Subject: Palletising robot, 200 a year

We pack flat-pack furniture and stack it by hand, two people to a carton. We need a palletising robot arm, complete with its gripper and the pedestal it stands on, and expect to take 200 a year.

A carton is 1,400 mm long, 370 mm wide, 485 mm high and weighs 50 kg. A layer is six of them side by side, 300 kg. The lids are loose and the board marks easily, so nothing painted or greasy may touch it. No carton may fall if air or power fails.

We want a six-axis robot of the 600 kg class. With its tool face down it must carry 700 kg, gripper included, and set a layer's centre down 2.5 m from its swing axis. Pallets stand all round, so it needs a full turn, and a loaded half turn within 4 s. Some sites bring their own tools, so the tool face must follow ISO 9409-1-200-6-M16.

Our conveyor bridge puts the robot's mounting face 2.1 m above the floor. Pedestal and access must fit on 2.6 x 3.0 m of floor, with ladder, platform and guards to ISO 14122. Our truck lifts 4 t on forks 125 mm wide and 50 mm thick; the arm, without its gripper, must travel and go up in one piece. The hall is dry but dusty and works three shifts. It has 400 V three-phase with 18 kW to spare, and air at 6 bar.

A complete set should cost no more than 140,000 euros to make. Our partner is a foundry and heavy machine shop with a welding bay. It can't cast walls sound above about 80 mm, and it can't grind gear teeth.

# The design

**What the layer asks of the arm**

The cartons take 300 of the 700 kg, which leaves 400 kg for the gripper. The load always hangs under the wrist, so the hardest case is a long reach with the tool face down. The wrist then stands up to 1.31 m ahead of the elbow, and 700 kg x 9.81 x 1.31 m = 9.0 kN m before the arm's own weight counts.

**Decisions**

1. **The elbow is driven from the shoulder.** A motor and reducer at the elbow would put 205 kg there, adding 205 x 9.81 x 1.12 m = 2.3 kN m to the shoulder. Instead the J3 drive turns a 750 mm crank, and a rear link of 1,120 mm, as long as the lower arm, moves the forearm's tail. The crank also carries a counterweight. Crank and weight give back about 2.9 kN m; without them J3 would hold over 12 kN m, more than its motor can.

2. **Springs carry the lower arm.** J2 would hold about 18.8 kN m (estimate). At 80°/s that is 18.8 x 1.40 = 26 kW, more than the whole supply. Two balancers with nested springs pull with about 36 kN each when the arm is level: 2 x 36 kN x 0.23 m = 16.6 kN m. About 2 kN m remains there, and at most about 5 kN m near 45° of lean, where the springs pull less.

3. **J3 gets a longer reducer instead of a third balancer.** The counterweight is cored to 75 mm walls, close to the foundry's limit, so it can't grow much heavier in its outline. The 13.5 kN m reducer keeps the shoulder reducer's diameters and is 60 mm longer. Both cheeks of the turret, both covers and both gear pairs therefore stay alike, which also serves the price.

4. **The wrist motors sit behind the elbow.** At the wrist their 78 kg would add 1.0 kN m to J3 and use up its margin. Three concentric shafts run through the forearm. The forearm is aluminium, because iron weighs 2.6 times as much and J2 and J3 would both carry it.

5. **Each drive against its load.** Efficiency is taken as 80%.
   - J1: 45 N m x 225 x 0.8 = 8.1 kN m, with 22 kN m for hard stops. It holds no weight.
   - J2: at most about 5 kN m held, against 9 kN m.
   - J3: about 9.4 kN m held with the tool down (estimate), against 45 x 293 x 0.8 = 10.5 kN m. Its brake holds 70 x 293 = 20.5 kN m.
   - J4: 765 kg x 6.5 m/s² x 0.8 m = 4.0 kN m when a loaded swing has to stop within 0.6 s, against 8.5 kN m peak.
   - J5: almost nothing at rest with the load hanging straight down. At full swing speed the load pulls outward with 765 kg x 5.5 m/s² x 0.8 m = 3.4 kN m, against 3.4 kN m rated and 8.5 kN m peak.
   - J6: only the inertia of gripper and layer, against 1.7 kN m rated and 4.3 kN m peak.

   The reducers' own angular contact bearings carry the driven joints, helped by a bearing on the other side at J2 and J5. At the elbow a steel through shaft takes the balancers' pull past the aluminium ears: 36 kN x 0.336 m gives 123 MPa on its 100 mm diameter at the bearings, where notch and fatigue still have to be worked out.

6. **A full turn still needs a stop.** A fixed block would cost J1 part of its turn. The turret's dog therefore pushes a toggle that slides 67 mm either way on a bar. Beyond that a steel tube folds at about 150 kN over 60 mm, which only just equals the 9 kJ of a full-speed overrun. That leaves nothing for a motor still driving, so the tube must become longer or thicker and be proved in a crush test.

7. **Forks lift the cartons by both ends.** Suction would lift the loose lids. Squeezing the ends alone needs 2,943 N / (2 x 0.3) = 4.9 kN per end, and nothing would hold a carton that slips. Six U-shaped fingers at each end, 370 mm apart, reach 95 mm under the cartons. One finger carries 245 N; with that at its tip, each 25 x 2 mm leg sees about 50 MPa. Ladders then hold the carton ends while the fingers draw out, and two sheets press from above at 2 bar.

8. **Only unpainted metal touches board.** Fingers are polished stainless steel; ladders and sheets are anodised aluminium. The gripper's main frame is painted mild steel. Aluminium would be lighter; the price spoke for steel, but the weight overrules it.

9. **Nothing falls when supplies fail.** Each lift cylinder has a double check valve beside it, joined to it by steel tubes, and every motor has a spring-closed brake.

10. **Cables follow the joints.** The leads rise through an 88 mm bore on J1's axis, with half a coil of slack in the base. Beyond the forearm the conduit has one loop for J4 and one for J5, and a rotary feed-through serves J6. This conduit plugs into an outlet on the forearm, so that the part that wears in three-shift work can be changed on its own.

11. **The pedestal keeps its access to one side.** Four box legs carry the deck, and a platform runs along one side and on past the rear corner, where the ladder stands. Two fork pockets on the turret, 148 x 78 mm inside, take the truck's forks.

**Making it, 200 a year**

- Base, turret, lower arm, crank, rear link, wrist and hand housings, shoulder covers: sand-cast ductile iron. They need draft, cores that can be held, and screw seats that a cutter reaches.
- Forearm and wrist covers: sand-cast aluminium. Counterweight: cast iron.
- Pedestal and gripper frame: sawn tube and laser-cut plate, welded. Robot seats and rail beds are faced after welding.
- Pins, short shafts and most balancer parts: turned, with bearing seats ground. The three long wrist shafts: sawn from hardened shafting and ground.
- Spur gears: hobbed and hardened here; their flanks are ground outside.
- Springs: coiled, then peened and preset.
- Bought: motors, reducers, bearings, bevel gears, cylinders, rails, valves, feed-through and the gate's magnet.

**Assembly and service**

1. Weld, paint and anchor the pedestal.
2. On a stand, fit swing reducer, stop, centre gear and turret to the base.
3. Lower the arm and crank between the cheeks; add reducers, covers and motors.
4. Fit counterweight, forearm and rear link, then wrist shafts, motors and wrist.
5. Slide on the balancers, held at length by jack screws. The same screws unload them before a shoulder cover is opened. A crane must hold the arm by then, because the joint's brake comes off with the cover.
6. Wire the arm, set it on the pedestal whole, then add gripper, conduit and railings.

**Check against the brief**

- 300 kg of cartons: the drives hold it by calculation; to be tested.
- 700 kg with gripper: missed. The drawn gripper adds up to about 465 kg, 65 kg over. The J3 figure above includes this. The gripper's frame must go over to aluminium, with its stiffness worked out anew.
- Reach 2.5 m: met only for high places, missed for pallets on the floor. The wrist gets 2.82 m out at shoulder height. But the lower arm stops at level, so at 2.5 m the raised forks come no lower than about 0.9 m above the floor, and nowhere lower than about 0.5 m. Going lower takes longer arms and stronger drives, so a question to the buyer: can the pallets' tops stand 0.9 m high?
- Full turn: met, 360°, though a layer must be lifted over the platform's guards on two sides.
- Half turn in 4 s: about 3.8 s calculated (180/80 s plus 1.5 s to start and stop); to be tested.
- Mounting face at 2.1 m: met, 25 + 2,020 + 15 + 40 = 2,100 mm from sole to seat.
- Floor 2.6 x 3.0 m: met, 2.32 x 2.70 m over soles and railings.
- One lift within 4 t: met by mass, with 2.8 t budgeted for the arm; whether the truck can reach over the pedestal with it must be read from its load chart, then tested. All drawn pieces together come to about 5.3 t against 4.9 t budgeted. With the whole excess on it the arm would weigh 3.2 t; weigh it before its first lift.
- Tool face: met, with six M16 on a 200 mm circle, a 125 mm pilot and a 12 mm pin hole.
- ISO 14122: missed until the deck has its rail. Rungs are 240 mm apart, toe room is 210 mm and the handrail stands about 1.2 m above the platform. The deck, over which the robot sweeps, has no rail and must stay closed to people; the assessment is still to be done. A lift-out rail must part it from the platform while anyone is up there; its sockets, its strength and a place to keep it outside the robot's sweep have to be worked out. The shoulder motors and the counterweight swing through the rail's place, so the arm must first park clear of it, and the drives must stay off until the rail is out and everyone is down. So that nobody climbs up to a running robot, a magnet on the striker holds the ladder's gate with 1,000 N while the drives are on. If power fails it lets go, but then the brakes close too. The gate shuts behind whoever goes up, and starting the drives would lock them in beside the moving robot, so everyone who goes up first locks the drives' main switch off with a padlock of their own.
- No paint or grease on board: met at every contact face. Whether the fingers' open ends scrape the board as they draw out is to be tested; if they do, they need smooth, closed ends.
- Nothing falls: to be tested, also with a hose off at a lift cylinder's double check valve. Sideways only friction holds the layer, so its grip in an emergency stop from full swing needs a sum first. Between this valve and the cylinder a hose that came off would let the air out, so steel tubes with cutting-ring fittings run there; both ends sit on the same head and don't move against each other.
- Dust and three shifts: not shown. Seals and wipers close the arm's joints, but the gripper's rails run open. Their protection, and the life of bearings, gears and reducers, must be settled.
- Air at 6 bar: met for lifting, 2 x 1.68 = 3.4 kN a fork against 1.5 kN of cartons, which leaves 1.9 kN for the fork's weight and friction.
- 18 kW: to be tested. The motors' ratings add up to 32 kW and don't peak together, but J1 alone would briefly need about 30 kW at the end of a loaded start within 0.6 s (2 x 9 kJ / 0.6 s). The controller therefore stretches that start to 1.5 s, which takes 2 x 9 kJ / 1.5 s = 12 kW, or 15 kW at 80% efficiency, and keeps all axes together within 18 kW.
- Price: not costed. Quotes and shop hours for 200 sets must be set against the 140,000 euros before release, and the controller's cabinet, which this design leaves out, comes on top. Shared covers and gears and one motor frame size serve it; the aluminium gripper frame adds to it.

**Weak spots**

- Held level, the loaded gripper would ask 15 kN m of J3 and 6.0 of J5, so the controller keeps the tool face down.
- The press cylinders pass under the forearm only when it dips 35° or more, so layers are turned low.
- Each press sheet covers only 30 mm of the inner carton; if its lid lifts in trials, the sheet must reach further in.
- The outer springs reach about 835 MPa and depend on good peening and presetting; their fatigue life has yet to be calculated.
- The long reducer's rating awaits the supplier's word.

The model that follows has neither the deck's rail nor the aluminium gripper frame yet, and its arms are the short ones. Its release waits for the rail, a gripper of 400 kg, a stronger crush tube for the swing stop, the buyer's answer on the pallets and the sums left open above.

design.py (build123d, millimetres) builds the pieces and their assembly, and ends with product, the parts list, where each made piece names the folder of its shop programs. Part 1 of 6:

FILE: design.py
"""Six-axis parallel-link palletizing robot of the 600 kg class, on its pedestal, with a beam gripper for long cartons."""
import math
from bisect import bisect
from collections import defaultdict, namedtuple
from contextlib import contextmanager
from functools import cache
from itertools import accumulate

from build123d import *


X, Y, Z = Vector(1, 0, 0), Vector(0, 1, 0), Vector(0, 0, 1)
NEAR, FAR = SIDES = (-1, 1)

# Axes. The arm reaches toward -x.
pedestal_h = 2100
shoulder_out, shoulder_up = 410, 940
arm_l, crank_l = 1120, 750
forearm_up, forearm_l, hand_l = 250, 1285, 300
pedestal_turn, arm_lean, forearm_dip, gripper_turn = -17, 48, 11, -31
least_elbow, most_elbow = 35, 155  # the angle between the two arms
lean_range, dip_range, overrun = (-64, 90), (-30, 130), 2  # the stops stand overrun beyond the controller's limits

# Shop sizes
stock, draft = 4, 1.5
slip, snug, tight, driven = 0.05, 0.015, 0.03, 0.06  # off a pilot; a ball bearing's seat; a press fit against a shoulder; a press fit that holds alone
PITCH = {3: 0.5, 4: 0.7, 5: 0.8, 6: 1, 8: 1.25, 10: 1.5, 12: 1.75, 16: 2, 20: 2.5, 24: 3}
CLEAR = {3: 3.4, 4: 4.5, 5: 5.5, 6: 6.6, 8: 9, 10: 11, 12: 13.5, 16: 17.5, 20: 22}
HEAD = {3: 5.5, 4: 7, 5: 8.5, 6: 10, 8: 13, 10: 16, 12: 18, 16: 24, 20: 30}
HEAD_FACE, skim, pocket_corner = {16: 26, 20: 33}, 3, 10  # DIN 974 spot faces, and how far they go under a casting's skin

# Servo motors: one frame in three lengths
motor_sq, motor_flange_t, motor_pilot, motor_bolt_r, motor_shaft = 174, 18, 114.3, 100, 35
brake_l, encoder_l, rotor_d = 55, 55, 100
motor_cord, motor_lead = 2, 2.7  # an O-ring round the pilot, squeezed by a fifth in the seat's chamfer
Motor = namedtuple("Motor", "name length shaft_l rating kg amps")
main_motor = Motor("Main motor", 340, 79, "7 kW 45 N m 28 A rated to 1500 rpm, 130 N m peak, 4000 rpm at most, 400 V, with 24 V brake 70 N m", 40, 28)
wrist_motor = Motor("Wrist motor", 255, 79, "4 kW 24 N m 12 A rated to 1600 rpm, 76 N m peak, 3000 rpm at most, 400 V, with 24 V brake 35 N m", 28, 12)
flange_motor = Motor("Flange motor", 190, 58, "3 kW 19 N m 9 A rated to 1500 rpm, 55 N m peak, 3000 rpm at most, 400 V, with 24 V brake 35 N m", 22, 9)

# Spur gears
module, backlash = 3, 0.1
pinion_z, transfer_z, centre_z, shaft_gear_z = 34, 35, 116, 86
shoulder_pinion_z, shoulder_z, shoulder_bore = 22, 47, 40
pinion_w, pinion_l, gear_w, centre_gear_w = 28, 66, 24, 20
gear_bore, gear_seat_l, spacer_l, key_l = 25, gear_w - 0.5, 9, 20
KEY = {6: (6, 3.5), 8: (7, 4), 10: (8, 5), 12: (8, 5)}  # DIN 6885 width: height, depth in the shaft
CIRCLIP = {25: (23.9, 1.2, 29)}  # DIN 471 shaft: groove, thickness, mean outside
SNAP_RING = {20: (19.2, 1.2, 22), 40: (39.1, 1.5, 43), 65: (64.1, 1.5, 70)}  # flat wire rings, likewise; the long shafts' grooves are ground, and so shallow
Mitre = namedtuple("Mitre", "module teeth face bore hub back key key_turns")
OPPOSITE, long_key_l = (0, 180), 32  # a hollow shaft has no wall for the full-size key, and takes two smaller ones
small_mitre, large_mitre = Mitre(2.5, 20, 11, 20, 34, 40, 6, (0,)), Mitre(4, 20, 14, 40, 60, 67, 8, OPPOSITE)

# Cycloidal reducers: z = 0 is the output face, and the input is toward +z
Reducer = namedtuple("Reducer", "name ratio carrier_d length body_d body flange_d flange rating kg")
swing_unit = Reducer("Swing reducer", 66, 400, 120, 430, (118, 123), 510, (12, 118), "hollow, 8800 N m", 150)
shoulder_unit = Reducer("Shoulder reducer", 137, 330, 109, 400, (14, 99), 460, (99, 134), "9000 N m", 105)
elbow_unit = Reducer("Elbow reducer", 137, 330, 169, 400, (14, 159), 460, (159, 194), "13500 N m", 165)  # J3 has no balancer, and takes the long size of the same frame
SHOULDER_UNITS = {NEAR: shoulder_unit, FAR: elbow_unit}
roll_unit = Reducer("Roll reducer", 71, 230, 121, 256, (63, 123), 316, (23, 63), "hollow, 3400 N m", 42)
bend_unit = Reducer("Bend reducer", 71, 210, 104, 250, (20, 71), 295, (71, 96), "3400 N m", 34)
flange_unit = Reducer("Flange reducer", 111, 180, 78, 200, (47, 77), 252, (17, 47), "1750 N m", 20)
pilot_l = 6

# Base and turret; heights from the mounting face
foot_w, foot_t, foot_corner = 860, 45, 70
base_h, base_top_r, base_low_r, base_wall, base_roof_t = 240, 262, 362, 24, 40
box_x, box_w, box_h = 425, 450, 200
carrier_seat_l, carrier_bolt_r, carrier_grip = 8, 165, 42
base_cover_d, base_cover_z = 660, 12  # it shuts the cable room and lies above the mounting face
turret_z, deck_z, dome_z, turret_r = 350, 410, 428, 350
cheek_in, cheek_out, cheek_r, turret_wall = 250, 345, 278, 28
turret_rows = [(354, -436, 336, -336, 336, 2.1), (420, -482, 326, -337, 337, 2.5), (500, -525, 296, -337, 337, 4), (600, -570, 250, -335, 335, 6),
               (800, -652, 132, -332, 332, 7), (950, -676, 4, -330, 330, 7), (1080, -636, -122, -328, 328, 7), (1160, -560, -252, -326, 326, 7)]
swing_motor_angle, swing_motor_z, centre_gear_z, centre_gear_bore = 80, 450, 372, 120
tube_d, tube_bore, tube_l, tube_flange_d = 100, 88, 225, 150
cover_r, cover_t, cover_pilot, cover_bolt_r = 272, 30, 462, 250
cover_bolt_angles = (20, 34, 48, 69, 85, 101, 117, 133, 157)  # to each side of the top
cover_rib_angles = (149, 183, 215)
cover_motor_h, cover_motor_angle, cover_motor_turn, cover_boss_h = 50, -8, -22, 58
pocket_x, pocket_l, pocket_w, pocket_h, pocket_z = -88, 780, 160, 90, 519
pocket_tabs, tab_w, tab_h, tab_t, tab_bolt_z = (-380, -150), 100, 130, 20, 590
cheek_apron = [(-480, 900, 20), (-138, 900, 20), (-158, 565, 20), (-440, 565, 20)]  # the raised field under each cover
lead_hole = (-232, 648, 56)  # x, z, diameter
stop_w, stop_l, stop_h, stop_r, buffer_d, buffer_h, thin_buffer_h = 45, 80, 70, 322, 50, 20, 5
toggle_l, toggle_t, toggle_travel, toggle_bar_d, toggle_x, toggle_z, toggle_lug_l = 70, 80, 67, 48, 338, 240, 36  # the swing stop slides, so that J1 has a full turn
crush_d, crush_wall, crush_l = 57, 4, 85  # such a tube folds at about 150 kN over 60 mm, which takes the 9 kJ of the loaded arm at full speed; it is then renewed
dog_sunk, dog_overlap = 12, 20  # the dog stands in a pocket of the turret, which takes the blow off its screws
elbow_stop_y, stretch_seat_x, stretch_seat_d, stretch_seat_h = 97, 20, 54, 18  # the elbow's buffers meet the middle of the crank's cheeks, before the rear link meets anything
forward_stop, back_stop = (-185, 95, -340), (272, -160, -50)  # the feet of J2's buffers, from the shoulder's axis

# Lower arm: z along it, x toward the rear
hub_r, hub_y, knuckle_y, knuckle_r, arm_head_y, arm_wall = 240, 192, 8, 256, 110, 18
journal_d, journal_bore, hub_bearing_d, hub_bearing_y, hub_bearing_w = 140, 100, 210, 71, 53  # the arm's far support, in the crank's hub
arm_rows = [(-240, -240, 240, -186, 186, 6), (120, -272, 202, -188, 188, 6), (220, -290, 118, -190, 190, 5), (330, -299, 52, -188, 188, 4), (450, -300, 28, -166, 166, 3.5),
            (700, -286, 22, -142, 142, 3.5), (880, -250, 46, -122, 122, 3.5), (1040, -184, 98, -108, 108, 4), (1240, -136, 112, -105, 105, 5)]

# Crank, counterweight and rear link
crank_y, crank_hub_r, crank_hub_y, fork_gap, fork_y = 125, 222, 18, 56, 112
crank_side = [(40, 212), (283, 172, 200), (471, 120, 300), (630, 108, 150), (960, 208), (960, -4), (925, -48, 30), (846, -98, 15), (775, -92, 40), (479, -158), (30, -214)]
crank_panel = [(325, 95, 12), (636, 76, 12), (636, -92, 12), (325, -140, 12)]
crank_flare = [(820, 100), (820, 119), (862, 123, 50), (928, 214, 6), (960, 214), (960, 100)]  # in plan: the blend toward the counterweight
crank_flare_side = [(850, 68), (960, -8), (960, 207), (850, 171)]
weight_x, weight_z, weight_h, weight_parting, weight_edge = 945, -6, 214, 190, 14
weight_wall, weight_boss_d = 75, 56  # it is cored from its joint face, so that it freezes sound
weight_plan = [(0, 218), (208, 350, 70), (285, 170, 350)]  # one half
weight_bolt_y, weight_bolt_z, weight_grip = 105, (46, 156), 205  # its screws go in from the rear
weight_pad, weight_hole = (138, 178), (56, 82)  # x and z of the tapped holes in each flank, for lifting
link_w, link_t, link_eye_d, link_eye_y = 88, 80, 144, 50
link_room = 8  # between the link and the castings round it, with the elbow overrun beyond either limit
link_pin_d, link_sleeve_d, link_cap_d, link_cap_t, link_bearing_y = 60, 75, 120, 14, 38
tail_y, tail_seat_y, tail_cap_d, tail_pin_y = 106, 94, 96, 66  # the forearm's pivot lies flush in its tail
link_nose_d, bush_nose_d, sleeve_nose_l = 70, 115, 3  # a cone on each pivot sleeve leads its seal on, and bears on the inner ring alone

# Balancers
balancer_y, balancer_up, can_d, can_wall, can_from, can_to = 430, 235, 250, 8, 96, 770
can_end_t, can_cap_l, can_thread, piston_t, piston_gap = 20, 30, 240, 25, 4
can_bore, band_w, band_t, gland_d, gland_l, wiper_d, wiper_w = 234.2, 15, 2.5, 66, 20, 50, 7  # a honed bore, a guide band on the piston, and a greased bush behind a wiper
rod_d, rod_thread, rod_thread_l, eye_d, eye_w, eye_neck, eye_pin_d = 40, 30, 36, 110, 45, 92, 50
eye_bearing_d, eye_bearing_w, eye_shoulder_d, eye_groove_d, eye_clip_t, eye_clip_bore = 90, 28, 80, 93.5, 3, 83  # a self-aligning bearing between a shoulder and a DIN 472 clip, drawn at its mean width
jack_d, jack_r = 16, 85  # two M16 x 140 jack screws through the can's end push the piston and take the springs' load, whenever a balancer goes on or comes off
Coil = namedtuple("Coil", "outer wire coils free")
outer_coil, inner_coil = Coil(228, 25, 10, 790), Coil(170, 20, 13.25, 735)  # ground ends, opposite hands; together 14 kN with the arm upright and 36 kN with it level

# Forearm: origin on the elbow axis, x toward the rear
nose_x, nose_r, nose_l, gearcase_x, forearm_wall = -945, 162, 95, 365, 16
forearm_rows = [(-900, 104, 396, -146, 146, 2), (-800, 112, 388, -138, 138, 2), (-450, 112, 396, -142, 142, 2.1), (-220, 92, 420, -168, 168, 2.4), (20, 70, 452, -196, 196, 2.8),
                (170, 72, 452, -214, 214, 3), (290, 84, 448, -262, 262, 3.4), (369, 86, 446, -268, 268, 3.6)]
keel_rows = [(-132, -132, 132, -192, 192, 7), (70, -168, 250, -192, 192, 6), (160, -250, 320, -188, 188, 4), (270, -330, 330, -170, 170, 3)]
ear_in, ear_out, ear_t, ear_r, bush_d, bush_flange_d, bush_flange_t, elbow_bearing_y = 118, 200, 44, 122, 120, 224, 22, 94
tail_side = [(190, 130), (335, 100), (355, 84), (816, 70, 62), (816, -48, 54), (370, -104, 30), (190, -60)]
tail_rib = [(322, [(90, 82), (166, 79.5), (166, 68), (tail_y, -26), (90, -26)]), (680, [(90, 71), (tail_y - 1, 70.5), (tail_y - 1, 66), (tail_y - 2, 64), (90, 64)])]  # its section at the root and at the tip
bulkhead_x, motor_cover_t, flange_motor_x, side_motor_angle = 280, 20, 450, 11
roll_gear_x, bend_gear_x = 298, 336
roll_tube_d, roll_tube_bore, bend_tube_d, bend_tube_bore, flange_shaft_d = 65, 51, 40, 28, 20
roll_bearing_d, roll_bearing_w, retainer_d, retainer_t = 100, 18, 130, 4
roll_seat_l, roll_input_d, roll_seal_d, seal_plate_d, seal_plate_t, seal_plate_down = 64, 80, 100, 236, 12, 86  # the plate shuts the roll reducer's grease room
bulkhead_seal_d, bulkhead_seal_w, bulkhead_seal_down, tail_seal_w, shaft_seal_w = 90, 10, 13, 7, 6  # a lip seal on each of the three shafts shuts the gear room
coupling_x, coupling_d, coupling_hub_l, spider_l, spider_bore = 402, 80, 26, 24, 38  # J6's jaw coupling
port_d = 35

# Wrist: origin where J4, J5 and J6 meet
wrist_back, wrist_flange_t, wrist_flange_r, wrist_grip = 283, 31, 152, 35
cross_x = 2 * module * transfer_z
WRIST_ARM = {NEAR: (99, 180, 97), FAR: (80, 215, 168)}  # inner face, outer face, radius
WRIST_RIM = {NEAR: 20, FAR: 24}
crown_rise, sump_drop, sump_angle, sump_r, sump_y, sump_wall = 18, 102, 262, 90, 135, 12  # the near gear room runs on downward, outside the hand's sweep
wrist_tail_r, channel_r, wrist_cover_t = 80, 62, 18
cartridge_d, cartridge_l, cartridge_flange_d, cartridge_flange_t = 90, 60, 116, 10
cross_bearing_w, end_play = 12, 0.1  # a sleeve between the inner rings takes the gear's press and clamp, and leaves the outer rings this play
hand_bearing_y, hand_bearing_w, hand_seal_d, hand_seal_w, trunnion_d = 132, 20, 130, 8, 110
bend_cartridge_l, bend_journal_d = 88, 30
CARTRIDGE_Y = {s: WRIST_ARM[s][1] - 2 * spacer_l - gear_w - cartridge_flange_t for s in SIDES}
hand_r, hand_near, hand_far, waist_r, bell_r, bell_top, bell_end = 120, 95, 70, 104, 128, 175, 225
flange_d, flange_t, flange_bolt_r, flange_pilot, flange_dowel = 250, 28, 100, 125, 12  # ISO 9409-1-200-6-M16

# Gripper: origin on the tool face, y along the beam
feed_h, feed_ring_d, feed_ring_z, feed_port_z = 70, 310, (-40, -2), -56  # a rotary feed-through lies between flange and gripper, so that J6 winds up no hose
ring_block_z, ring_ports_at = (-34, -12), (10, 174)
adapter_t, adapter_l, adapter_tongue = 20, 420, (386, 10)  # the tongue carries a conduit clamp
beam_x, beam_top, beam_w, beam_h, chord_h, beam_wall, beam_l = 342, -20, 50, 100, 30, 3, 2660  # each beam is two slim tubes, one over the other
beam_posts_y, cross_chord_y, cross_w, cross_h = (250, 450, 620), 180, 60, 80
cross_tubes_y, beam_ties_y = (1126, 1300), (510, 700)
end_plate_t, end_eye, post_gusset_x = 6, (352, 30), 286
rail_w, rail_h, rail_pitch, long_rail, short_rail, block_top = 23, 22, 60, 640, 280, 36
bed_w, bed_t, tie_shim_t = 30, 8, 1  # the rails lie on welded strips that are milled and tapped after welding; a shim suits each head tie to them
side_plate_t, head_rail_y, head_blocks_y, head_bar, head_bars = 12, 980, (870, 1250), 60, ((1380, -200), (1380, -735))
housing_y, housing_z, housing_l, housing_w, housing_h, housing_floor, housing_wall = 975, -107, 300, 78, 45, 8, 6
side_plate = [(800, -146, 8), (800, -60, 8), (850, -10, 20), (880, -10, 8), (886, 34, 16), (924, 34, 16), (930, -10, 8), (1060, -10, 20), (1130, 200, 25), (1215, 200, 25), (1275, 78, 10), (1415, 70, 15),
              (1415, -775, 25), (1232, -775, 10), (1232, -146, 15)]
lift_rail_y, lift_rail_z, lift_blocks_z, lift_y, lift_z, lift_bracket_t = 1285, -455, (-630, -720), 1182, -470, 20
fork_bar, fork_bar_l, fork_bar_y, fork_bar_z, upright_t = 80, 2220, 1120, -705, 10
finger_pitch, fingers, finger_d, finger_gap, finger_z, finger_root, finger_tip, hanger_t = 370, 6, 25, 185, -948, 1190, 755, 6
ladder_y, ladder_top, ladder_l, ladder_bar, ladder_tube, ladder_tubes_z = 785, -232, 675, (25, 45), (50, 60), (-287, -522)
clamp_rail_y, clamp_blocks_y, clamp_bracket_w, clamp_bracket_t = 900, (880, 970), 180, 8
lug_y, lug_t, rod_lug_t, rod_lug_h, gusset_x = 1120, 12, 20, 68, 52
cylinder_sq, cylinder_bolts, cylinder_bore, cylinder_dead, cylinder_boss = 75, 56.5, 63, 121, 45  # ISO 15552, bore 63
head_stroke, lift_stroke, clamp_stroke, press_stroke = 150, 400, 50, 300  # a press meets the cartons with 50 to spare
press_y, press_z, press_pad_t, press_plate_t = -175, -200, 12, 3
press_from, press_to, press_w, press_lip, press_lip_angle = 340, 1070, 680, 145, 22
carton_h = 485

valve_stand_x, valve_stand_y, hose_post_x, shelf_z, loop_x = 674, 176, 222, 132, (-376, -228)
stay_y, stay_z, stay_w, stay_t, stay_bend_x = 132, -204, 44, 6, -30  # the stay on the hand holds the conduit and the feed-through's ring

# Cable clamps: the bore is the bundle's diameter
Clamp = namedtuple("Clamp", "name bore span ways stand", defaults=((0,), 0))
trunk_clamp, arm_clamp, conduit_clamp, hose_clamp = Clamp("Trunk clamp", 27, 56), Clamp("Arm clamp", 25, 52), Clamp("Conduit clamp", 47, 76), Clamp("Hose clamp", 11, 36)
wrist_clamp = Clamp("Wrist conduit clamp", 30, 56, stand=26)  # it lifts the conduit over the idler's screw
loop_clamp = Clamp("Loop clamp", 38, 64)
tongue_clamp = loop_clamp._replace(name="Tall conduit clamp", stand=27)  # it leads the conduit under the gripper's beam
power_clamp = Clamp("Power clamp", 10, 76, (-18, 0, 18))  # it keeps the leads of J1 to J3 apart, so that each sheds its own heat
lead_pitch, lead_off, lead_guide_t, trunk_eye_d = 14, 14, 8, 38  # a guide on the cable tube's mouth holds these leads, and leads the trunk, near J1's axis
limiter_d, limiter_head_d, limiter_head_t = 10, 14, 1.5  # steel sleeves take the screws' force past the guide
clamp_wall, clamp_l = 6, 28

# Pedestal and platform
ped_x, ped_front, ped_back = 670, -670, 980
leg_w, leg_d, leg_wall, sole_t, deck_t, seat_t, seat_w, seat_pad = 300, 250, 8, 25, 15, 40, 1000, 330
girder_h, girder_w, girder_wall, splice_w, splice_h, inner_girder_x, doubler_x = 300, 100, 10, 210, 500, 240, 277
brace_w, brace_top, brace_angle = 70, 500, 30
platform_l, platform_tube, post_l, strut_w = 835, 100, 560, 60
handrail_d, handrail_x, handrail_w, handrail_top, handrail_foot, handrail_bend, knee_rail_z, toe_h = 54, 838, 600, 1130, -180, 150, 592, 155
landing_x, landing_end, landing_rail_y, joist_w = 550, 1830, 1120, 50  # the platform runs on behind the pedestal
stile_x, stile_w, stile_d, step_d, step_l, step_pitch, steps = 535, 25, 50, 25, 480, 240, 9  # even rises up to a top rung that is level with the floor, ISO 14122-4
toe_room = 210  # from the rungs' front to the joist behind them
long_handrail_w, outer_rails_y, short_handrail_w, rear_rail_x, grab_x = 1120, (-604, 650), 400, 1120, 1040  # the platform's guard, ISO 14122-3; the robot sweeps over the deck, which is no walkway
gate_d, gate_h, gate_gap, gate_striker_z = 30, 960, 25, 720  # the gate opens away from the ladder, and its sprung hinges shut it against a striker
hinge_out, hinge_up, hinge_l, hinge_leaf, hinge_t, hinge_d, hinge_heights = 76, 12, 100, 42, 3, 20, (250, 850)
lock_l, lock_w, lock_lug_t, armature_t, magnet_l, magnet_w, magnet_d = 110, 44, 8, 11, 120, 50, 32  # a magnet on the striker holds the gate while the drives are on


# ---------------------------------------------------------------- places

def facing(point, way, across=None):
    """A place whose z points along way, and its x along across."""
    return Location(Plane(Vector(point), x_dir=across, z_dir=way))


def side(s, y=0, x=0, z=0):
    """A place y out from the arm's plane on side s, looking outward, with its own y upward."""
    return facing((x, s * y, z), Y * s, X * -s)


def up(z):
    return Pos(0, 0, z)


def spin(angle):
    return Rot(0, 0, angle)


FLIP = Rot(180, 0, 0)


def radial(d, z):
    """A place on a round of diameter d that looks outward, a quarter turn from its key."""
    return facing((0, d / 2, z), Y, Z)


def polar(r, angle, z=0):
    return Pos(r * math.cos(math.radians(angle)), r * math.sin(math.radians(angle)), z)


def ring(r, count, first=0):
    return [polar(r, first + 360 * k / count) for k in range(count)]


def grid(dx, dy):
    return [Pos(i * dx / 2, j * dy / 2) for i in SIDES for j in SIDES]


def on(place, pattern):
    return [place * p for p in pattern]


def axis_of(place):
    return Plane(place).z_dir


# ---------------------------------------------------------------- sketches and plain bodies

def outline(corners):
    """A face through corners (x, y) or (x, y, radius)."""
    area = sum(a[0] * b[1] - b[0] * a[1] for a, b in zip(corners, corners[1:] + corners[:1]))
    face = Face(Wire.make_polygon([c[:2] for c in (corners if area > 0 else corners[::-1])]))
    for x, y, radius in (c for c in corners if len(c) == 3):
        face = face.fillet_2d(radius, [face.vertices().sort_by_distance((x, y, 0))[0]])
    return face


def oblong(x0, x1, y0, y1, radius=0):
    return outline([(x, y, radius) if radius else (x, y) for x, y in ((x0, y0), (x1, y0), (x1, y1), (x0, y1))])


def square(w, h, radius=0):
    return oblong(-w / 2, w / 2, -h / 2, h / 2, radius)


def disc(d):
    return Face(Wire.make_circle(d / 2))


def half_section(corners):
    """The sketch of a round piece, from corners (radius, z)."""
    return Plane.XZ * outline(corners)


def stepped(outside, inside=(), edge=0.5, bore_edge=None):
    """Corners of a turned piece from its lengths (diameter, from, to); every outer corner is chamfered."""
    def flank(lengths, sign, edge):
        corners = []
        for k, (d, z0, z1) in enumerate(lengths):
            d0, d1 = d if isinstance(d, tuple) else (d, d)
            before, after = (lengths[j][0] if 0 <= j < len(lengths) else None for j in (k - 1, k + 1))
            before, after = before[1] if isinstance(before, tuple) else before, after[0] if isinstance(after, tuple) else after
            corners += [(d0 / 2 - sign * edge, z0), (d0 / 2, z0 + edge)] if before is None or sign * (d0 - before) > 3 * edge else [(d0 / 2, z0)]
            corners += [(d1 / 2, z1 - edge), (d1 / 2 - sign * edge, z1)] if after is None or sign * (d1 - after) > 3 * edge else [(d1 / 2, z1)]
        return list(dict.fromkeys(corners))
    return flank(outside, 1, edge) + (flank(inside, -1, bore_edge or edge)[::-1] if inside else [(0, outside[-1][2]), (0, outside[0][1])])


def rod(d, z0, z1, place=Pos()):
    return place * up(z0) * Solid.make_cylinder(d / 2, z1 - z0)


def boss(d, z0, z1, place=Pos(), slope=2):
    """A drafted boss, d across at its top z1."""
    return place * up(z0) * Solid.make_cone(d / 2 + (z1 - z0) * math.tan(math.radians(slope)), d / 2, z1 - z0)


def prism(face, z0, z1, place=Pos(), taper=0):
    solid = Solid.extrude_taper(face, Z * (z1 - z0), taper) if taper else Solid.extrude(face, Z * (z1 - z0))
    return place * up(z0) * solid


def drafted(face, near, far, parting=0, edge=0):
    """An outline in x and z, drawn along y to both sides of the parting, with draft and rounded edges."""
    halves = []
    for s, depth in ((NEAR, parting + near), (FAR, far - parting)):
        half = Solid.extrude_taper(face, Z * depth, draft)
        if edge:
            half = half.fillet(edge, half.faces().sort_by(Axis.Z)[-1].edges())
        halves.append(side(NEAR, -parting) * (half if s == NEAR else half.mirror(Plane.XY)))
    return halves[0].fuse(halves[1])


def box_tube(w, h, wall):
    return square(w, h, 2 * wall) - square(w - 2 * wall, h - 2 * wall, wall)


# ---------------------------------------------------------------- machined features; each goes into its place along -z

Cut = namedtuple("Cut", "kind place d depth cored lead pitch length", defaults=(0, 0, 0, 0))


def holes(places, d, depth):
    return [Cut("hole", p, d, depth) for p in places]


def reamed(places, d, depth):
    return [Cut("ream", p, d, depth) for p in places]


def taps(places, d, depth, pitch=0):
    return [Cut("tap", p, d, depth, pitch=pitch or PITCH[d]) for p in places]


def spot(place, d, depth=0, cored=0):
    """A spot face or counterbore; cored is the opening that is there already."""
    return [Cut("spot", place, d, depth, cored)]


def seat(place, d, depth, cored=0, lead=1):
    """An H7 bore with a lead-in chamfer."""
    return [Cut("seat", place, d, depth, cored, lead)]


def flat(place, d, high=0):
    """A joint face: the stock is taken off within a circle d, or an oblong d by high."""
    return [Cut("flat", place, d, high)]


def spigot(place, d, high):
    """A pilot that stands on a joint face."""
    return [Cut("spigot", place, d - slip, high)]


def back_faces(places, d, grip):
    """Spot faces for screw heads at the far ends of their holes, cut through the holes and so square to the joint."""
    return [Cut("back", p, HEAD_FACE[d], grip, CLEAR[d]) for p in places]


def pocket(place, length, width, depth):
    return [Cut("pocket", place, width, depth, length=length)]


def bore_groove(place, d, width):
    return [Cut("groove", place, d, width)]


def keyseat(shaft_d, z, width, length=key_l, turns=(0,)):
    return [Cut("keyseat", spin(turn) * facing((shaft_d / 2, 0, z), X, Z), width, KEY[width][1], length=length) for turn in turns]


@cache
def cutter(kind, d, depth, lead, pitch, length):
    r, over, point = d / 2, stock + 2, math.tan(math.radians(20)) * (d < 26)
    if kind == "keyseat":
        with BuildSketch() as slot:
            SlotOverall(length, d)
        return prism(slot.face(), -depth, 1)
    if kind == "pocket":
        return prism(square(length, d, pocket_corner), -depth, over)
    if kind == "back":
        return rod(d, -depth - over, -depth)
    if kind == "groove":
        return rod(d, -depth, 0)
    if kind == "flat" and depth:
        return prism(square(d, depth), 0, over)
    if kind == "spigot":
        corners = [(r, 0), (r + 70, 0), (r + 70, depth + over), (r - 1, depth + over), (r - 1, depth), (r, depth - 1)]
    elif kind == "tap":
        core, drilled = r - pitch / 2, depth + 2 * pitch
        corners = [(0, 0.5), (r, 0.5), (r, -depth), (core, -depth), (core, -drilled), (0, -drilled - point * core)]
    elif kind == "ream":
        corners = [(0, 0.5), (r, 0.5), (r, -depth), (r - 0.1, -depth), (r - 0.1, -depth - 1), (0, -depth - 1 - point * r)]
    elif kind == "hole":
        corners = [(0, 0.5), (r, 0.5), (r, -depth - 0.5), (0, -depth - 0.5)]
    else:
        corners = [(0, over), (r + lead, over), *([(r + lead, 0), (r, -lead)] if lead else []), (r, -depth), (0, -depth)]
    return Solid.revolve(half_section(corners), 360, Axis.Z)


def machine(cuts):
    """Takes the features out of the part that is being built."""
    for kind in dict.fromkeys(c.kind for c in cuts):
        add([c.place * cutter(c.kind, c.d, c.depth, c.lead, c.pitch, c.length) for c in cuts if c.kind == kind], mode=Mode.SUBTRACT)


def threads(cuts):
    return [{"male": False, "d": c.d, "pitch": c.pitch, "from": c.place.position, "to": (c.place * up(-c.depth)).position} for c in cuts if c.kind == "tap"]


def male(d, pitch, z0, z1):
    return [{"male": True, "d": d, "pitch": pitch, "from": [0, 0, z0], "to": [0, 0, z1]}]


def keyway_top(bore, width):
    return bore / 2 + KEY[width][0] - KEY[width][1] + 0.3


def keyway(bore, width, z0, z1):
    return prism(oblong(0, keyway_top(bore, width), -width / 2, width / 2), z0, z1)


def fitted_key(shaft_d, width, z0, z1):
    """The key that a bought shaft comes with."""
    return prism(oblong(0, keyway_top(shaft_d, width) - 0.3, -width / 2, width / 2), z0, z1)


# ---------------------------------------------------------------- gear teeth

def flank(m, teeth, play):
    """(radius, half angle) along an involute flank of 20 degrees, from its lowest point to the tip."""
    pitch_r, pressure = m * teeth / 2, math.radians(20)
    base_r = pitch_r * math.cos(pressure)
    low = max(base_r, pitch_r - 1.25 * m)
    involute = lambda a: math.tan(a) - a
    radii = [low + (pitch_r + m - low) * (k / 5) ** 1.5 for k in range(6)]
    return [(r, (math.pi * m / 2 - play) / (2 * pitch_r) + involute(pressure) - involute(math.acos(base_r / r))) for r in radii]


def spur_outline(teeth):
    root_r, points, step = module * (teeth / 2 - 1.25), flank(module, teeth, backlash), 2 * math.pi / teeth
    at = lambda r, a: Vector(r * math.cos(a), r * math.sin(a))
    edges, foot = [], points[0][1]
    for mid in (k * step for k in range(teeth)):
        rising, falling = [at(r, mid - a) for r, a in points], [at(r, mid + a) for r, a in points[::-1]]
        edges += [Edge.make_spline(rising), Edge.make_three_point_arc(rising[-1], at(points[-1][0], mid), falling[0]), Edge.make_spline(falling),
                  Edge.make_three_point_arc(at(root_r, mid + foot), at(root_r, mid + step / 2), at(root_r, mid + step - foot))]
        if points[0][0] > root_r:
            edges += [Edge.make_line(at(root_r, mid - foot), rising[0]), Edge.make_line(falling[-1], at(root_r, mid + foot))]
    return Face(Wire.combine(edges)[0])


def centres(teeth, pinion=pinion_z):
    """From a motor's axis to that of the gear which its pinion drives."""
    return module * (pinion + teeth) / 2


# ---------------------------------------------------------------- flowing castings

def section(x, y0, y1, z0, z1, n):
    """The outline across x; n = 2 is an ellipse and 6 nearly a square. Both halves lean in from the parting z = 0."""
    y, half, edges = (y0 + y1) / 2, (y1 - y0) / 2, []
    for high in (z1, z0):
        lean = min(math.tan(math.radians(draft)) * abs(high), 0.6 * half)
        turns = [k * math.pi / 400 for k in range(401)]
        rise = [abs(math.sin(t)) ** (2 / n) if 0 < k < 400 else 0 for k, t in enumerate(turns)]
        fine = [(x, y + (half - lean * r) * math.copysign(abs(math.cos(t)) ** (2 / n), math.cos(t)), high * r) for t, r in zip(turns, rise)]
        run = [0, *accumulate(math.dist(a, b) for a, b in zip(fine, fine[1:]))]
        spots = [(bisect(run, s := run[-1] * k / 12) - 1, s) for k in range(1, 12)]
        between = [Vector(fine[i]) + (Vector(fine[i + 1]) - Vector(fine[i])) * ((s - run[i]) / (run[i + 1] - run[i])) for i, s in spots]
        ways = [Vector(0, -lean, way * high).normalized() * (run[-1] / 12) for way in (1, -1)]
        edges.append(Edge.make_spline([Vector(fine[0]), *between, Vector(fine[-1])], ways, parameters=list(range(13)), scale=False))
    return Wire(edges)


def barrel(row, depth):
    """Rows that close an end with a barrel about z."""
    x, y0, y1, z0, z1, n = row
    y = (y0 + y1) / 2
    return [(x + depth * (1 - math.sqrt(1 - f * f)), y + (y0 - y) * f, y + (y1 - y) * f, *(z * (1 - 0.5 * (1 - f) ** 4) for z in (z0, z1)), n)
            for f in (0.12, 0.2, 0.3, 0.4, 0.5, 0.6, 0.7, 0.8, 0.87, 0.93, 0.97, 0.99, 1)]


def even(rows, count):
    """Rows at even steps, on curves that pass through the given ones without overshoot."""
    steps = [math.hypot(b[0] - a[0], max(abs(v - u) for u, v in zip(a[1:5], b[1:5]))) for a, b in zip(rows, rows[1:])]
    rates = [[(v - u) / h for u, v in zip(a, b)] for a, b, h in zip(rows, rows[1:], steps)]
    slopes = [rates[0], *([2 * p * q / (p + q) if p * q > 0 else 0 for p, q in zip(a, b)] for a, b in zip(rates, rates[1:])), rates[-1]]
    out = []
    for i in range(count):
        s, k = i * sum(steps) / (count - 1), 0
        while k < len(steps) - 1 and s > steps[k]:
            s, k = s - steps[k], k + 1
        t, h = s / steps[k], steps[k]
        out.append([(1 + 2 * t) * (1 - t) ** 2 * a + t * (1 - t) ** 2 * h * p + t * t * (3 - 2 * t) * b + t * t * (t - 1) * h * q
                    for a, b, p, q in zip(rows[k], rows[k + 1], slopes[k], slopes[k + 1])])
    return out


def body(rows, plane, wall=0, start=0, end=0, span=40):
    """A smooth solid through rows (x, y0, y1, z0, z1, n), with barrels of depth start and end; with wall, the room inside it."""
    if wall:
        around = [(rows[max(k - 1, 0)], rows[min(k + 1, len(rows) - 1)]) for k in range(len(rows))]
        rows = [(r[0], *(r[i] + wall * math.hypot(1, (b[i] - a[i]) / (b[0] - a[0])) * (1 if i % 2 else -1) for i in range(1, 5)), r[5]) for r, (a, b) in zip(rows, around)]
    if start:
        rows = barrel((rows[0][0] + wall, *rows[0][1:]), start - wall) + rows[1:]
    if end:
        rows = rows[:-1] + barrel((rows[-1][0] - wall, *rows[-1][1:]), wall - end)[::-1]
    wires = [plane * section(*r) for r in even(rows, 18 + 9 * bool(start) + 9 * bool(end))]
    first, *rest = (Solid.make_loft(wires[k:k + span + 1]) for k in range(0, len(wires) - 1, span))
    return first.fuse(*rest) if rest else first


UPRIGHT, LYING = Plane((0, 0, 0), x_dir=Z, z_dir=Y), Plane((0, 0, 0), x_dir=X, z_dir=-Y)


# ---------------------------------------------------------------- bolt patterns

motor_bolts = ring(motor_bolt_r, 4, 45)
corner_bolts = [Pos(390, 250), Pos(250, 390), Pos(345, 345)]
foot_bolts = [spin(a) * p for a in (0, 90, 180, 270) for p in corner_bolts]
swing_carrier_bolts = ring(carrier_bolt_r, 16)
swing_case_bolts = [polar(232, swing_motor_angle + 45 + 18 * k) for k in range(16)]
shoulder_carrier_bolts, shoulder_case_bolts = ring(135, 16), ring(215, 20, 9)
cover_bolts = [polar(cover_bolt_r, 90 + s * a) for s in SIDES for a in cover_bolt_angles]
bush_bolts = ring(92, 8)
roll_case_bolts = ring(143, 16)
roll_carrier_bolts = [polar(92, s * 90 + a) for s in SIDES for a in (-33, -11, 11, 33)]
bend_carrier_bolts, bend_case_bolts = ring(85, 12, 15), ring(136, 16, 11.25)
flange_carrier_bolts, flange_case_bolts = ring(76, 12, 15), ring(113, 12, 15)
tool_bolts = ring(flange_bolt_r, 6, 30)
tube_bolts, centre_gear_bolts = ring(63, 4, 45), ring(69, 6)
cartridge_bolts, hand_trunnion_bolts = ring(51.5, 4, 45), ring(44, 6)
retainer_bolts = ring(58, 4)


def bore_height(clamp):
    return clamp.stand + clamp.bore / 2 + clamp_wall


def clamp_bolts(clamp):
    """The cable passes along x."""
    return [Pos(0, s * clamp.span / 2) for s in SIDES]


def clamp_taps(place, clamp, depth=15):
    return taps(on(place, clamp_bolts(clamp)), 6, depth)


def clamp_pad(place, clamp, high):
    return prism(square(clamp_l + 6, clamp.span + 20, 6), -high, 0, place)


# ---------------------------------------------------------------- base

panel_place = facing((box_x, 0, 118), X, Y)
panel_bolts = grid(box_w - 36, 110)
BASE_CLAMPS = {trunk_clamp: Pos(95, 228, 108) * spin(-25) * FLIP, power_clamp: Pos(95, -228, 100) * spin(15) * FLIP}
base_cover_bolts = ring(base_cover_d / 2 - 10, 6, 30)
eyebolt_places = on(up(foot_t), [Pos(i * 305, j * 390) for i in SIDES for j in SIDES])
toggle_lug_y, toggle_top, toggle_hole = toggle_travel + toggle_l / 2 + crush_l, turret_z - stop_h - 2, toggle_bar_d + 0.5
toggle_screws = [Pos(toggle_x, s * (toggle_lug_y + toggle_lug_l / 2), toggle_top) for s in SIDES]
main_earth, base_earths = facing((320, -125, 152), X, -Z), [Pos(402, y, box_h) for y in (58, 145)]
swing_face_z = base_h - carrier_seat_l
foot_holes, carrier_holes = on(FLIP, foot_bolts), on(up(swing_face_z), swing_carrier_bolts)
base_cuts = (flat(FLIP, 1300) + spot(up(base_h), 2 * base_top_r + 12, cored=swing_unit.carrier_d - 10) + seat(up(base_h), swing_unit.carrier_d, carrier_seat_l, cored=250)
             + holes(carrier_holes, CLEAR[16], carrier_grip + skim) + back_faces(carrier_holes, 16, carrier_grip) + holes(foot_holes, CLEAR[20], foot_t + skim) + back_faces(foot_holes, 20, foot_t - skim)
             + taps(eyebolt_places, 20, 32) + taps(on(panel_place, panel_bolts) + on(up(base_cover_z) * FLIP, base_cover_bolts), 6, 16)
             + [c for clamp, at in BASE_CLAMPS.items() for c in clamp_taps(at, clamp)] + taps([main_earth, *base_earths], 6, 12))
toggle_cuts = holes([side(s, toggle_lug_y + toggle_lug_l + 1, toggle_x, toggle_z) for s in SIDES], toggle_hole, toggle_lug_l + 3) + taps(toggle_screws, 8, 19)


@cache
def base_skin():
    with BuildPart() as skin:
        extrude(up(-stock) * square(foot_w, foot_w, foot_corner), foot_t + stock, taper=draft)
        revolve(half_section([(0, 20), (base_low_r + 8, 20), (base_low_r - 22, 110, 200), (base_top_r + 22, base_h - 22, 40), (base_top_r, base_h + stock), (0, base_h + stock)]))
        extrude(up(10) * oblong(150, box_x + 10, -box_w / 2 - 4, box_w / 2 + 4, 10), box_h - 10, taper=draft)
        for angle in (45, 135, 225, 315):
            add(spin(angle) * (prism(outline([(250, 30), (442, 30), (440, 52), (250, 234)]), -20, 20, side(NEAR)) & prism(oblong(200, 500, -15, 15), 30, 236, taper=draft)))
        add([prism(square(120, toggle_lug_l, 5), box_h - toggle_top - 1, 0, at, taper=1) for at in toggle_screws])
    return skin.part


@cache
def base_core():
    roof, pad = base_h - base_roof_t, swing_face_z - carrier_grip - skim
    with BuildPart() as core:
        revolve(half_section([(0, -60), (base_low_r - base_wall - 6, -60), (base_low_r - base_wall, -stock), (base_low_r - base_wall - 24, 105, 150), (base_top_r + 2, roof, 20),
                              (carrier_bolt_r + 26, roof), (carrier_bolt_r + 20, pad), (carrier_bolt_r - 20, pad), (carrier_bolt_r - 26, roof),
                              (65, roof), (65, base_h - 16), (125, base_h - 16), (122, base_h + 50), (0, base_h + 50)]))
        add([prism(square(box_w - 60, 116, 12), -235, 1, panel_place), prism(oblong(30 - box_w / 2, box_w / 2 - 30, -80, 0, 12), -235, -26, panel_place)])
        add(prism(oblong(box_x, box_x + 70, -box_w / 2 - 20, box_w / 2 + 20), -stock, box_h + 20))
        add([*(clamp_pad(at, clamp, 110) for clamp, at in BASE_CLAMPS.items()), prism(oblong(-40, 12, -13, 13, 6), -24, 0, main_earth)], mode=Mode.SUBTRACT)
        add([prism(oblong(-12, 40, -14, 14, 10), base_cover_z, base_cover_z + 26, facing(p.position, Z, p.position)) for p in base_cover_bolts], mode=Mode.SUBTRACT)
    return core.part


def make_base():
    with BuildPart() as base:
        add(base_skin())
        add(base_core(), mode=Mode.SUBTRACT)
        machine(base_cuts + toggle_cuts)
    return base.part


# ---------------------------------------------------------------- turret

def cheek(s, y):
    return side(s, y, -shoulder_out, shoulder_up)


case_seat_y = hub_y - pilot_l + shoulder_unit.flange[0]
REDUCER_Y = {s: case_seat_y - unit.flange[0] for s, unit in SHOULDER_UNITS.items()}  # both cheeks are alike, so the longer reducer reaches further in
swing_motor_place = polar(centres(centre_z), swing_motor_angle, swing_motor_z)
tab_bolts = [Pos(-26, 0), Pos(26, 0)]
stop_place, stop_bolts = spin(-38) * Pos(310, 0, deck_z), [Pos(0, -22), Pos(0, 22)]
dog_place, dog_bolts, dog_grip = spin(180) * Pos(stop_r, 0, turret_z + dog_sunk) * FLIP, [Pos(0, -20), Pos(0, 20)], deck_z - turret_z - dog_sunk - skim
deck_holes = [up(turret_z) * p * FLIP for p in swing_case_bolts]
cheek_pad, plain_pad = side(NEAR, cheek_out, -99, 765), side(NEAR, cheek_out, -38, 630)
TURRET_CLAMPS = {trunk_clamp: Pos(-180, 36, 540), power_clamp: Pos(-180, -46, 540)}
rim_clamp_places = [Pos(-shoulder_out, 284, shoulder_up) * Rot(0, angle, 0) * up(cheek_r + high) for angle, high in ((90, 22), (36, 12))]
swing_plugs = [polar(150, angle, dome_z - 2) for angle in (-60, -120)]
shoulder_place = Pos(-shoulder_out, 0, shoulder_up)
front_shelf, back_lug = shoulder_place * Pos(forward_stop[0], 0, forward_stop[2]), shoulder_place * Pos(*back_stop)
buffer_places = [*(Pos(275, s * 90, deck_z) for s in SIDES), *(front_shelf * Pos(0, s * forward_stop[1]) for s in SIDES), back_lug]
turret_cuts = (spot(up(turret_z) * FLIP, 2 * turret_r + 4, cored=swing_unit.body_d - 10) + seat(up(turret_z) * FLIP, swing_unit.body_d, pilot_l, cored=370)
               + holes(deck_holes, CLEAR[16], deck_z - turret_z) + back_faces(deck_holes, 16, deck_z - turret_z - skim) + taps(on(stop_place, stop_bolts), 12, 24)
               + pocket(dog_place * up(dog_sunk), stop_w + 2 * pocket_corner + 1, stop_l + 2 * slip, dog_sunk)
               + holes(on(dog_place, dog_bolts), CLEAR[20], dog_grip + skim) + back_faces(on(dog_place, dog_bolts), 20, dog_grip)
               + spot(up(dome_z), tube_flange_d + 24, cored=90) + seat(up(dome_z), tube_d, 26, cored=90) + taps(on(up(dome_z), tube_bolts), 6, 14)
               + spot(swing_motor_place, 236, cored=104) + seat(swing_motor_place, motor_pilot, 8, cored=104, lead=motor_lead) + spot(swing_motor_place, 113, 87, cored=0)
               + taps(on(swing_motor_place, motor_bolts), 12, 26) + taps(buffer_places, 8, 16) + taps(swing_plugs, 10, 24, pitch=1) + taps(on(cheek_pad, stop_bolts), 10, 18)
               + [c for clamp, at in TURRET_CLAMPS.items() for c in clamp_taps(at, clamp)] + [c for at in rim_clamp_places for c in clamp_taps(at, arm_clamp)])
for s in SIDES:
    turret_cuts += (spot(cheek(s, cheek_out), 2 * cheek_r + 4, cored=cover_pilot - 16) + seat(cheek(s, cheek_out), cover_pilot, cheek_out - case_seat_y, cored=cover_pilot - 16, lead=4)
                    + spot(cheek(s, case_seat_y), cover_pilot - 24, cored=390) + seat(cheek(s, case_seat_y), shoulder_unit.body_d, case_seat_y - cheek_in + 1, cored=390)
                    + taps(on(cheek(s, case_seat_y), shoulder_case_bolts), 12, 24) + taps(on(cheek(s, cheek_out), cover_bolts), 16, 36))
    for x in pocket_tabs:
        turret_cuts += spot(side(s, cheek_out, x, tab_bolt_z), 118) + taps(on(side(s, cheek_out, x, tab_bolt_z), tab_bolts), 16, 29)


def rim_pads():
    return [prism(square(clamp_l + 6, 66, 4), -40, 0, at) for at in rim_clamp_places]

@cache
def turret_skin():
    with BuildPart() as skin:
        add([body(turret_rows, UPRIGHT), *rim_pads()])
        revolve(half_section([(0, turret_z - stock), (turret_r, turret_z - stock), (turret_r, deck_z, 12), (0, deck_z)]))
        for s in SIDES:
            add(boss(2 * cheek_r, 0, cheek_out + stock, cheek(s, 0), slope=1))
            add(prism(outline([(-s * x, z, r) for x, z, r in cheek_apron]), cheek_out - 30, cheek_out - 2, side(s), taper=10))
            for x in pocket_tabs:
                add(prism(square(tab_w + 6, 56, 12), 0, 60 + stock, side(s, cheek_out - 60, x, tab_bolt_z), taper=2))
        add([prism(square(40, 102, 5), -70, 0, cheek_pad, taper=1), prism(square(86, 40, 5), -30, 0, plain_pad, taper=2)])
        add(front_shelf * drafted(outline([(-32, 10), (-32, -22, 8), (80, -105), (80, 10)]), forward_stop[1] + 32, forward_stop[1] + 32))
        for start, end in ((-164, swing_motor_angle - 24), (swing_motor_angle + 24, 164)):  # the deck stays solid under the pinion and round the dog
            revolve(spin(start) * half_section([(262, turret_z - stock), (334, turret_z - stock), (330, turret_z + 20, 8), (266, turret_z + 20, 8)]), revolution_arc=end - start, mode=Mode.SUBTRACT)
    return skin.part


@cache
def turret_cores():
    """The room between the cheeks, and the gear room under the deck."""
    with BuildPart() as gap:
        add(body(turret_rows[:-1], UPRIGHT, turret_wall))
        split(bisect_by=Plane.XY.offset(deck_z))
        add(rod(2 * cheek_r + 30, -400, 400, cheek(FAR, 0)), mode=Mode.SUBTRACT)
        for s in SIDES:
            add([prism(square(tab_w, 56, 12), 0, 70, side(s, cheek_out - 52, x, tab_bolt_z)) for x in pocket_tabs], mode=Mode.SUBTRACT)
        add(prism(outline([(-760, 600), (-400, 600), (-400, deck_z), (420, deck_z), (420, 700), (-100, 1290), (-760, 1290)]), -cheek_in, cheek_in, side(NEAR)))
        add(prism(outline([(-84, deck_z), (420, deck_z), (420, 700), (-100, 1290), (-116, 940), (-92, 620)]), -370, 0, side(NEAR)))
        add(boss(2 * 206, deck_z - 1, dome_z - 2, slope=20), mode=Mode.SUBTRACT)
        add(boss(tube_flange_d + 12, deck_z, dome_z + stock), mode=Mode.SUBTRACT)
        add(prism(square(motor_sq + 2, motor_sq + 2, 22), deck_z - swing_motor_z - 1, stock, swing_motor_place), mode=Mode.SUBTRACT)
        add([*(clamp_pad(at, clamp, 140) for clamp, at in TURRET_CLAMPS.items()), *rim_pads()], mode=Mode.SUBTRACT)
        lug = back_lug * facing((0, 0, 0), X, Y)
        add([prism(oblong(-165, 26, -25, 0), -25, 25, lug), prism(outline([(-165, 0), (26, 0), (26, -25), (-165, -140)]), -25, 15, lug)], mode=Mode.SUBTRACT)
        for s in SIDES:
            add(rod(shoulder_unit.body_d - 2 * stock, 0, cheek_out, cheek(s, 0)))
            add(boss(cover_pilot - 2 * stock - 6, case_seat_y + stock, cheek_out + 40, cheek(s, 0)))
            add(boss(lead_hole[2], 200, cheek_out + 30, side(s, 0, *lead_hole[:2])))
    with BuildPart() as gear_room:
        add([rod(370, turret_z - 60, dome_z - 24), rod(340, turret_z - 150, turret_z - 60)])
        add(rod(tube_d - 2 * stock, turret_z, dome_z + stock))
        add(rod(104, -83, stock, swing_motor_place))
    return gap.part, gear_room.part


def make_turret():
    with BuildPart() as turret:
        add(turret_skin())
        for core in turret_cores():
            add(core, mode=Mode.SUBTRACT)
        machine(turret_cuts)
    return turret.part


cover_motor = polar(centres(shoulder_z, shoulder_pinion_z), cover_motor_angle, cover_motor_h) * spin(cover_motor_turn)
cover_pin = Pos(0, balancer_up, cover_boss_h)
pin_screw_down = 24
cover_dome_h, cover_bolt_places = cover_t + 8, [p * FLIP for p in cover_bolts]
cover_nipples = [polar(150, -97, cover_dome_h), polar(165, 140, cover_dome_h)]
shoulder_cover_cuts = (spot(up(-pilot_l) * FLIP, cover_pilot + 12, cored=420) + spigot(FLIP, cover_pilot, pilot_l) + holes(cover_bolt_places, CLEAR[16], cover_t) + back_faces(cover_bolt_places, 16, cover_t - skim)
                       + spot(cover_motor, 236, cored=104) + seat(cover_motor, motor_pilot, cover_motor_h - 8, cored=104, lead=motor_lead) + taps(on(cover_motor, motor_bolts), 12, 26)
                       + spot(cover_pin, 100, cored=40) + seat(cover_pin, eye_pin_d, 46) + taps(cover_nipples, 10, 30, pitch=1))
pin_screw_cuts = taps([cover_pin * radial(102, -pin_screw_down)], 10, 31)


@cache
def shoulder_cover_skin():
    with BuildPart() as skin:
        revolve(half_section([(0, 14), (206, 14, 6), (216, -pilot_l - stock), (cover_pilot / 2 + stock - 1, -pilot_l - stock), (cover_pilot / 2 + stock, -stock), (cover_r + 1, -stock),
                              (cover_r, cover_t, 5), (226, cover_t, 8), (212, cover_dome_h, 8), (0, cover_dome_h)]))
        add(prism(square(motor_sq + 6, motor_sq + 6, 26), -20, stock, cover_motor, taper=3))
        add(boss(96, -cover_boss_h - stock, stock, cover_pin, slope=4))
        revolve(Pos(0, -212) * half_section([(0, 20), (60, 20), (56, 52, 10), (0, 52)]), Axis((0, -212, 0), Z))
        add(Solid.make_loft([Pos(-125, 2, cover_dome_h + z) * Wire.make_ellipse(38 - z, 86 - z) for z in (-1, 4)]))
        add([prism(oblong(192, 232, -6, 6, 4), cover_t - 1, cover_dome_h + 3, spin(angle), taper=5) for angle in cover_rib_angles])
    return skin.part


def shoulder_cover_cores():
    return [boss(motor_pilot - 2 * stock - 4, -cover_motor_h - stock, 30, cover_motor, slope=1), boss(eye_pin_d - 2 * stock - 2, -42, 30, cover_pin, slope=1)]


def make_shoulder_cover():
    with BuildPart() as cover:
        add(shoulder_cover_skin())
        add(shoulder_cover_cores(), mode=Mode.SUBTRACT)
        machine(shoulder_cover_cuts + pin_screw_cuts)
    return cover.part


# ---------------------------------------------------------------- lower arm

def hub_cuts(s):
    face, carrier_d = side(s, REDUCER_Y[s] + pilot_l), SHOULDER_UNITS[s].carrier_d
    return spot(face, 404, cored=carrier_d - 10) + seat(face, carrier_d, pilot_l, cored=200) + taps(on(side(s, REDUCER_Y[s]), shoulder_carrier_bolts), 16, 33)


def hub_window(s, d=140):
    return [rod(d, 100, hub_y, side(s)), boss(200, hub_y - 16, hub_y + 50, side(s))]


def crank_relief(wall=0):
    """The room that the crank needs when the elbow folds."""
    with BuildPart(mode=Mode.PRIVATE) as relief:
        add(prism(outline([(-104 - wall, 150), (300, 150), (300, 628 + 1.5 * wall), (-104 - wall, 212 + 0.5 * wall, 20 + wall)]), -230, crank_y + 6 + wall, side(NEAR)))
        add(rod(2 * (knuckle_r - 6 - wall), wall - knuckle_y, 260, side(NEAR)), mode=Mode.SUBTRACT)
    return relief.part


arm_window, hatch_d, hatch_bolts = facing((-125, hub_y, 760), Y, Z), 140, ring(58, 4, 45)
journal_root = side(FAR, hub_bearing_y - 2)
forward_pad, back_pad = (Rot(0, lean, 0) * Pos(x, 0, z + buffer_h) for lean, (x, _, z) in ((lean_range[1] + overrun, forward_stop), (lean_range[0] - overrun, back_stop)))
# The crank meets these buffers when the elbow folds or stretches too far
fold_stop = facing((-3, elbow_stop_y, 316), (416, 0, -404))
stretch_stop = Rot(0, most_elbow + overrun - 90, 0) * Pos(206, 0, -209) * Rot(0, -7, 0)
stretch_buffer = stretch_stop * Pos(stretch_seat_x, -elbow_stop_y, stretch_seat_h) * Rot(-draft, 0, 0)
elbow_stop_cuts = taps([fold_stop], 8, 18) + taps([stretch_buffer], 8, 16)
lower_arm_cuts = hub_cuts(NEAR) + spigot(journal_root, journal_d, hub_bearing_w) + spot(arm_window, hatch_d + 4, cored=80) + taps(on(arm_window, hatch_bolts), 6, 14)
for s in SIDES:
    lower_arm_cuts += spot(side(s, arm_head_y, 0, arm_l), 194, cored=134) + seat(side(s, arm_head_y, 0, arm_l), 150 - driven, arm_head_y - elbow_bearing_y + 32, cored=134)


@cache
def lower_arm_skin():
    with BuildPart() as skin:
        add(body(arm_rows, UPRIGHT, start=hub_r, end=120, span=5))
        add([boss(400, 100, hub_y + stock, side(NEAR), slope=8), boss(hatch_d, -110, stock, arm_window, slope=6)])
        for s in SIDES:
            add(boss(190, 0, arm_head_y + stock, side(s, 0, 0, arm_l)))
        add(boss(2 * (crank_hub_r + 14), -260, -knuckle_y, side(NEAR)), mode=Mode.SUBTRACT)
        extrude(side(FAR, 260) * oblong(-400, 400, -400, 150), knuckle_y - 260, taper=2, mode=Mode.SUBTRACT)
        revolve(journal_root * half_section([(0, -65), (142, -65), (80, -36, 30), (78, stock), (journal_d / 2 + stock, stock), (journal_d / 2 + stock - 1, hub_bearing_w), (0, hub_bearing_w)]), Axis.Y)
        add(forward_pad * drafted(outline([(-34, -2.5, 6), (34, -2.5, 6), (60, 50), (-50, 50)]), forward_stop[1] + 32, forward_stop[1] + 32))
        add(back_pad * drafted(outline([(30, -4, 8), (30, 60), (-20, 180), (-130, 100), (-130, -4)]), 26 - back_stop[1], 1))
        add(stretch_stop * drafted(outline([(stretch_seat_x + 32, 2.5), (stretch_seat_x + 32, -30, 8), (-70, -60, 30), (-250, 8), (-250, 40), (-90, 45), (-70, 2.5)]), crank_y, 4))
        add(boss(stretch_seat_d, -stretch_seat_h - stock, 0, stretch_buffer, slope=draft))
    return skin.part


@cache
def lower_arm_cores():
    with BuildPart() as core:
        add(body(arm_rows[:-1], UPRIGHT, arm_wall, start=hub_r, span=5))
        add(rod(2 * (crank_hub_r + 22 + arm_wall), knuckle_y - arm_wall, 260, side(FAR)), mode=Mode.SUBTRACT)
        add(prism(oblong(-400, 400, -400, 150 + arm_wall), knuckle_y - arm_wall, 260, side(FAR)), mode=Mode.SUBTRACT)
        add(rod(330, hub_y - 54, 260, side(NEAR)), mode=Mode.SUBTRACT)
        add(rod(200, -200, 200, side(FAR, 0, 0, arm_l)), mode=Mode.SUBTRACT)
        add(hub_window(NEAR, journal_bore))
        revolve(journal_root * half_section([(0, -110), (120, -110), (120, -80), (journal_bore / 2 + 8, -52), (journal_bore / 2, 0), (journal_bore / 2, 110), (0, 110)]), Axis.Y)
        add(boss(84, -hub_y, 50, arm_window, slope=1))
        add(crank_relief(arm_wall), mode=Mode.SUBTRACT)
    return core.part, rod(136, -150, 150, side(FAR, 0, 0, arm_l)), crank_relief()


def make_lower_arm():
    with BuildPart() as arm:
        add(lower_arm_skin())
        for core in lower_arm_cores():
            add(core, mode=Mode.SUBTRACT)
        machine(lower_arm_cuts + elbow_stop_cuts)
    return arm.part


# ---------------------------------------------------------------- crank, counterweight, rear link

def fork_cuts(s, seat_y, recess_d, sunk):
    face = side(s, seat_y, crank_l)
    return spot(face * up(sunk), recess_d, sunk, cored=64) + seat(face, link_sleeve_d, seat_y - fork_gap + 1, cored=64)


def beside_link(elbow, along_link, s):
    return tuple((Pos(crank_l, 0) * spin(elbow) * Pos(along_link, s * (link_w / 2 + link_room))).position)[:2]
